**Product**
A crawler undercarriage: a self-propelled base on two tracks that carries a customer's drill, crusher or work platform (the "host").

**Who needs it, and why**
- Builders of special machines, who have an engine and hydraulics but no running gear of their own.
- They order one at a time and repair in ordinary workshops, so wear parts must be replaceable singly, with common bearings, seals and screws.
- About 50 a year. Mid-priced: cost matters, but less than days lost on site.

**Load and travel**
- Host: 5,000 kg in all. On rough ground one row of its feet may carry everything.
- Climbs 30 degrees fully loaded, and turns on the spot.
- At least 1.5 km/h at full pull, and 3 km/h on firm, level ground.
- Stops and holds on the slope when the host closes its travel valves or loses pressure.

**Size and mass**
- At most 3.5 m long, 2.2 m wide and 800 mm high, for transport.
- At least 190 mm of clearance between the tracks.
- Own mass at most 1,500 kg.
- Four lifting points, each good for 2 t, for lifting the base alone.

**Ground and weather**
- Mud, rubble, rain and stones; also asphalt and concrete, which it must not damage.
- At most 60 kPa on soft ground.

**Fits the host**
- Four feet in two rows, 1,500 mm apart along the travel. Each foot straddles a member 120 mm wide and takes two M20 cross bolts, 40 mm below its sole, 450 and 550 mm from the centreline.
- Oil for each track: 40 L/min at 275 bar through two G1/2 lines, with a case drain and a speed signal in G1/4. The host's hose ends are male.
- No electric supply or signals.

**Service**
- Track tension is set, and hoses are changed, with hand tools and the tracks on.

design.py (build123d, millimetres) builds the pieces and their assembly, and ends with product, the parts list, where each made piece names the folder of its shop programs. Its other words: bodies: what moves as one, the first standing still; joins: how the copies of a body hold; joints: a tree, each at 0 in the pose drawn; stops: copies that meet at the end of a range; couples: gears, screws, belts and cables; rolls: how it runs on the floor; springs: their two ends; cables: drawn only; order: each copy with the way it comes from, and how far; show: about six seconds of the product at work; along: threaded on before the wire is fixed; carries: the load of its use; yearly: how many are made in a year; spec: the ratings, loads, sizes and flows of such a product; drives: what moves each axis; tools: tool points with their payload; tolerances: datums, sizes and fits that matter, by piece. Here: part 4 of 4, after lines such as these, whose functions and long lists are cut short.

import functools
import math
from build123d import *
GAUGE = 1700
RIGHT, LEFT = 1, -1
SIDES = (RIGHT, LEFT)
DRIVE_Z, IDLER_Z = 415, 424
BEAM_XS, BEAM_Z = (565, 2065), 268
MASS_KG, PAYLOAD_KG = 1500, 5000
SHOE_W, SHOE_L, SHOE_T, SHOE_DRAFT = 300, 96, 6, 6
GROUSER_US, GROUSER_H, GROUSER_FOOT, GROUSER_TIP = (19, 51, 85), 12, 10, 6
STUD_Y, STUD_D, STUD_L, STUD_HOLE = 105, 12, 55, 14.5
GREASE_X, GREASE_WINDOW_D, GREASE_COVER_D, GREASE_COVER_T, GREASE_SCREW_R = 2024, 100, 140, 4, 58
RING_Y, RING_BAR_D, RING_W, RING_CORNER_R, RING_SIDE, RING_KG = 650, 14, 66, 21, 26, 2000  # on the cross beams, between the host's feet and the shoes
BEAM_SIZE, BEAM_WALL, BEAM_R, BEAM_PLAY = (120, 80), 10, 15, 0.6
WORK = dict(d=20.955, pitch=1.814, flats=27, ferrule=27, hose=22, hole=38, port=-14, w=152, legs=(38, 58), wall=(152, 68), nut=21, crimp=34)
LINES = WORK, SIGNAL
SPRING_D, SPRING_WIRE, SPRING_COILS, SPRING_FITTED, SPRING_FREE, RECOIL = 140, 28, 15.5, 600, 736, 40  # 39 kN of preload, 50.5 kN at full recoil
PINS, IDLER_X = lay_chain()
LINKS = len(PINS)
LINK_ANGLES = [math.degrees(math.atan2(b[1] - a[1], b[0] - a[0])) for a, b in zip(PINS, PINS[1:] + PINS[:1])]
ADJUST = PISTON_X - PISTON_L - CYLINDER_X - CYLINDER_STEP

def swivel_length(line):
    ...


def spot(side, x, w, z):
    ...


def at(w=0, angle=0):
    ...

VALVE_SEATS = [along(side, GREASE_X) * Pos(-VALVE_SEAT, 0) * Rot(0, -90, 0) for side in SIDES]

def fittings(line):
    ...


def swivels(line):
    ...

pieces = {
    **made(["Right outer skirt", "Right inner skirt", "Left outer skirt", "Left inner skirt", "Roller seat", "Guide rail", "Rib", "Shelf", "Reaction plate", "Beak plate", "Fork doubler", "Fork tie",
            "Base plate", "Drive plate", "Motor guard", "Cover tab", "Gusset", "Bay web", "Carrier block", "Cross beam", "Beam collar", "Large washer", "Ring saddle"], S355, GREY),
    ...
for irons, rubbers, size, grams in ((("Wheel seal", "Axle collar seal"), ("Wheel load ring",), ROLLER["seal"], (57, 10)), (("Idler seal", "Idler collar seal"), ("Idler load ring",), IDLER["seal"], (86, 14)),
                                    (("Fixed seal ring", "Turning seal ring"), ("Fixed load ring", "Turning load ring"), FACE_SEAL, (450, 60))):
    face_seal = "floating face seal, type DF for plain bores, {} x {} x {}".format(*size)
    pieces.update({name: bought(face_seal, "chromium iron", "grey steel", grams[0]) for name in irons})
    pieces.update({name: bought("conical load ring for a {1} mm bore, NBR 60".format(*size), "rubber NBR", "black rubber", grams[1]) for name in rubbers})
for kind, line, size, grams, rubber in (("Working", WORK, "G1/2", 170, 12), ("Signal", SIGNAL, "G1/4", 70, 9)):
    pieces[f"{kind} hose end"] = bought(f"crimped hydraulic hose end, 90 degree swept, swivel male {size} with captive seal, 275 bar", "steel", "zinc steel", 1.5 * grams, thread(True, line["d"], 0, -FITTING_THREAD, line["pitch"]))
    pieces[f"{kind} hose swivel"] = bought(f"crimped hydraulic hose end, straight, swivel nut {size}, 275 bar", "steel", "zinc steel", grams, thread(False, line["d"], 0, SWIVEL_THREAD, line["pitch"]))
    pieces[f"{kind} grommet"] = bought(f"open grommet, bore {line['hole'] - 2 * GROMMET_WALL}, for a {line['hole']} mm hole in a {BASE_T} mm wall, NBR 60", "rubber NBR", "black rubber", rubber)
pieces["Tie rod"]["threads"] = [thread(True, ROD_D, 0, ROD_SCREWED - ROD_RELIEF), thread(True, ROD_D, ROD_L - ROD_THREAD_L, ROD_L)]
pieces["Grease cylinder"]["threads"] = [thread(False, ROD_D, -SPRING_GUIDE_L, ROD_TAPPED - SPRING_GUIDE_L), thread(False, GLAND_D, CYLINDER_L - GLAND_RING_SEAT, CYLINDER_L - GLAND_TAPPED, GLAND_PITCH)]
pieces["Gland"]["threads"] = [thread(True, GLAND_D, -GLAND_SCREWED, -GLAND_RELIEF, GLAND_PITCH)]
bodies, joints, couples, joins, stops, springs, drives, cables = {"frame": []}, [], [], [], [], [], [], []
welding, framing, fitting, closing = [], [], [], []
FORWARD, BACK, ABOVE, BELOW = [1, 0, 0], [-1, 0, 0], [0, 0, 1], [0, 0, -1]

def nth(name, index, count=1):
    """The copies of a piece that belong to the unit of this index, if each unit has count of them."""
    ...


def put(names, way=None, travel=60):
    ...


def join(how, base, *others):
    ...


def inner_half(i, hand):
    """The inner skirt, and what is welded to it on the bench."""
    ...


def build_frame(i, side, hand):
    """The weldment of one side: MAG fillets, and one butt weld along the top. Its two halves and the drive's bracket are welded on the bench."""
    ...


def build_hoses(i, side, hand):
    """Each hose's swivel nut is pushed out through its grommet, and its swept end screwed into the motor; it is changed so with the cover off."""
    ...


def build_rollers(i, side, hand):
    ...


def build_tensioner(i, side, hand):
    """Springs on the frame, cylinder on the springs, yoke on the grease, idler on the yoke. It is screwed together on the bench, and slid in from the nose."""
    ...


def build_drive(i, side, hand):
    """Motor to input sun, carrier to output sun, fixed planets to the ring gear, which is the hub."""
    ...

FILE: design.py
def build_tracks():
    """The chains are wrapped round and closed by their master pins; shoes are bolted to them, and pads to the shoes."""
    fitting.append({"put": ["Track chain-1", "Track chain-2"], "in_place": "wound"})
    for k, angle in enumerate(LINK_ANGLES):
        out, both = [math.sin(math.radians(angle)), 0, -math.cos(math.radians(angle))], (k, LINKS + k)
        inward, away = [-v for v in out], [math.copysign(SHOE_L, PINS[k][0] - IDLER_X / 2), 0, 0]
        nuts = lambda piece, count, *first: [{"put": [nut for n in both for nut in nth(piece, 2 * n + half, count)], "path": [*first, [0, way * SHOE_W, 0], away]} for half, way in enumerate((-1, 1))]
        fitting.extend([*nuts("Shoe nut", 2), put([f"Shoe-{n + 1}" for n in both], out, 30), put([bolt for n in both for bolt in nth("Shoe bolt", n, 4)], out, 40)])
        for n in both:
            core, pad, studs = f"Pad core-{n + 1}", f"Pad-{n + 1}", nth("Pad stud", n, 2)
            join("weld", core, *studs)
            join("overmould", core, pad)
            fitting.extend([{"group": f"pad {n + 1}", "steps": [put(core), put(studs, inward, 20), put(pad, out, 20)]}, put(f"@pad {n + 1}", out, 60)])
        fitting.extend(nuts("Pad nut", 1, [(STUD_L - SHOE_T - GROUSER_H + 0.5) * v for v in inward]))


def hose(line, port, swivel):
    """An even S from the swept end on the motor to the swivel, which slides in its grommet as the hose's length changes."""
    start, end = (port * Pos(line["legs"][1], 0, line["legs"][0])).position, (swivel * at(swivel_length(line))).position
    middle = Vector(FORWARD).rotate(Axis((0, 0, 0), end - start), 180)
    way = (start, FORWARD), ((start + end) / 2, list(middle)), (end, FORWARD)
    return {"d": line["hose"], "finish": "black rubber", "through": [["frame", list(point), heading] for point, heading in way]}


for index, (track_side, track_hand) in enumerate(zip(SIDES, ("right", "left"))):
    for build in (build_frame, build_tensioner, build_rollers, build_drive, build_hoses):
        build(index, track_side, track_hand)
cables += [hose(line, *ends) for line in LINES for ends in zip(fittings(line), swivels(line))]
build_tracks()
beams, collars = nth("Cross beam", 0, 2), nth("Beam collar", 0, 8)
# In the jig, both ends of the beams are welded all round to the outer skirts while the channels are open: the right inner half goes on afterwards,
# and the left one waits loose on the beams, 500 mm further in. Then the channels are closed, and the collars welded;
# the rings' saddles come last, as the inner halves slide over their places
welding += [put("@right outer half"), put(beams, [0, 1, 0], 200), put("@right inner half", [0, 1, 0], GAUGE + 200), put("@left inner half", [0, 1, 0], 200),
            {**put("@left outer half", [0, 1, 0], 200), "aside": {name: [0, -500, 0] for name in inner_half(1, "left")}}, put(collars[::2], ABOVE), put(collars[1::2], BELOW),
            put(nth("Lifting ring", 0, 4), ABOVE), put(nth("Ring saddle", 0, 4), ABOVE)]

product = {
    "name": "Steel crawler track undercarriage, 5,000 kg",
    "yearly": 50,
    "pieces": pieces,
    "bodies": bodies,
    "joins": joins,
    "joints": joints,
    "couples": couples,
    "stops": stops,
    "springs": springs,
    "drives": drives,
    "rolls": {"along": FORWARD, "wheels": [["right drive", "Sprocket-1"], ["left drive", "Sprocket-2"]]},
    # The host, 5,000 kg in all, stands on both cross beams; each takes half, at the middle of its top face
    "tools": [{"on": beam, "at": [x, 0, BEAM_Z + BEAM_SIZE[1] / 2], "payload_kg": PAYLOAD_KG / len(beams)} for beam, x in zip(beams, BEAM_XS)],
    "tolerances": {"together": [["Spindle", "Output carrier"]]},
    "carries": [{"on": beams, "newtons": 9.81 * PAYLOAD_KG}],
    # There is nothing electric. The host supplies grade 46 oil by hoses of its own, at the swivel nuts in the motor pockets' front walls, and each motor has four compact EN 857 2SC hoses:
    # working lines A and B, G1/2, DN12, 275 bar, 40 L/min, bent to 130 mm at least; either one's pressure opens the counterbalance spool and lifts the brake;
    # a case drain, G1/4, DN6, 3 bar at most, straight to the tank; and a speed pilot, G1/4, DN6, which shifts 44 to 22 ml a turn; both bent to 75 mm at least.
    # The host's stop button centres its travel valves: the spool then blocks the motor, and the spring brake closes.
    "cables": cables,
    # Screws are of class 10.9, and of 12.9 in the drives and shoes; all are set with thread locker. The hoses go in with their ends, which are listed alone
    "order": welding + framing + fitting + closing,
    "show": [{"move": {"right tension": -ADJUST, "left tension": -ADJUST}, "seconds": 0.5}, {"move": {"right tension": 0, "left tension": 0}, "seconds": 0.7},
             {"move": {"roll": 1500}, "seconds": 2.2}, {"move": {"right recoil": -RECOIL, "left recoil": -RECOIL}, "seconds": 0.3},
             {"move": {"right recoil": 0, "left recoil": 0}, "seconds": 0.3}, {"move": {"roll": 0}, "seconds": 2.2}],
    "spec": {"size": [3157, 2000, None], "grams": 1000 * MASS_KG, "mates": [["Working hose swivel-1", "G1/2"], ["Signal hose swivel-1", "G1/4"]],
             "loads": [{"on": "Ring saddle-1", "newtons": 9.81 * RING_KG, "way": ABOVE}], "flows": [
        {"of": "oil", "bar": 275, "in": list((swivels(WORK)[0] * at(2)).position), "out": list((swivels(WORK)[0] * at(swivel_length(WORK) - 2)).position), "bore": 8},
        {"of": "grease", "bar": 320, "in": list((VALVE_SEATS[0] * at(24)).position), "out": spot(RIGHT, GREASE_X, 0, IDLER_Z), "bore": 1.5}]},
}
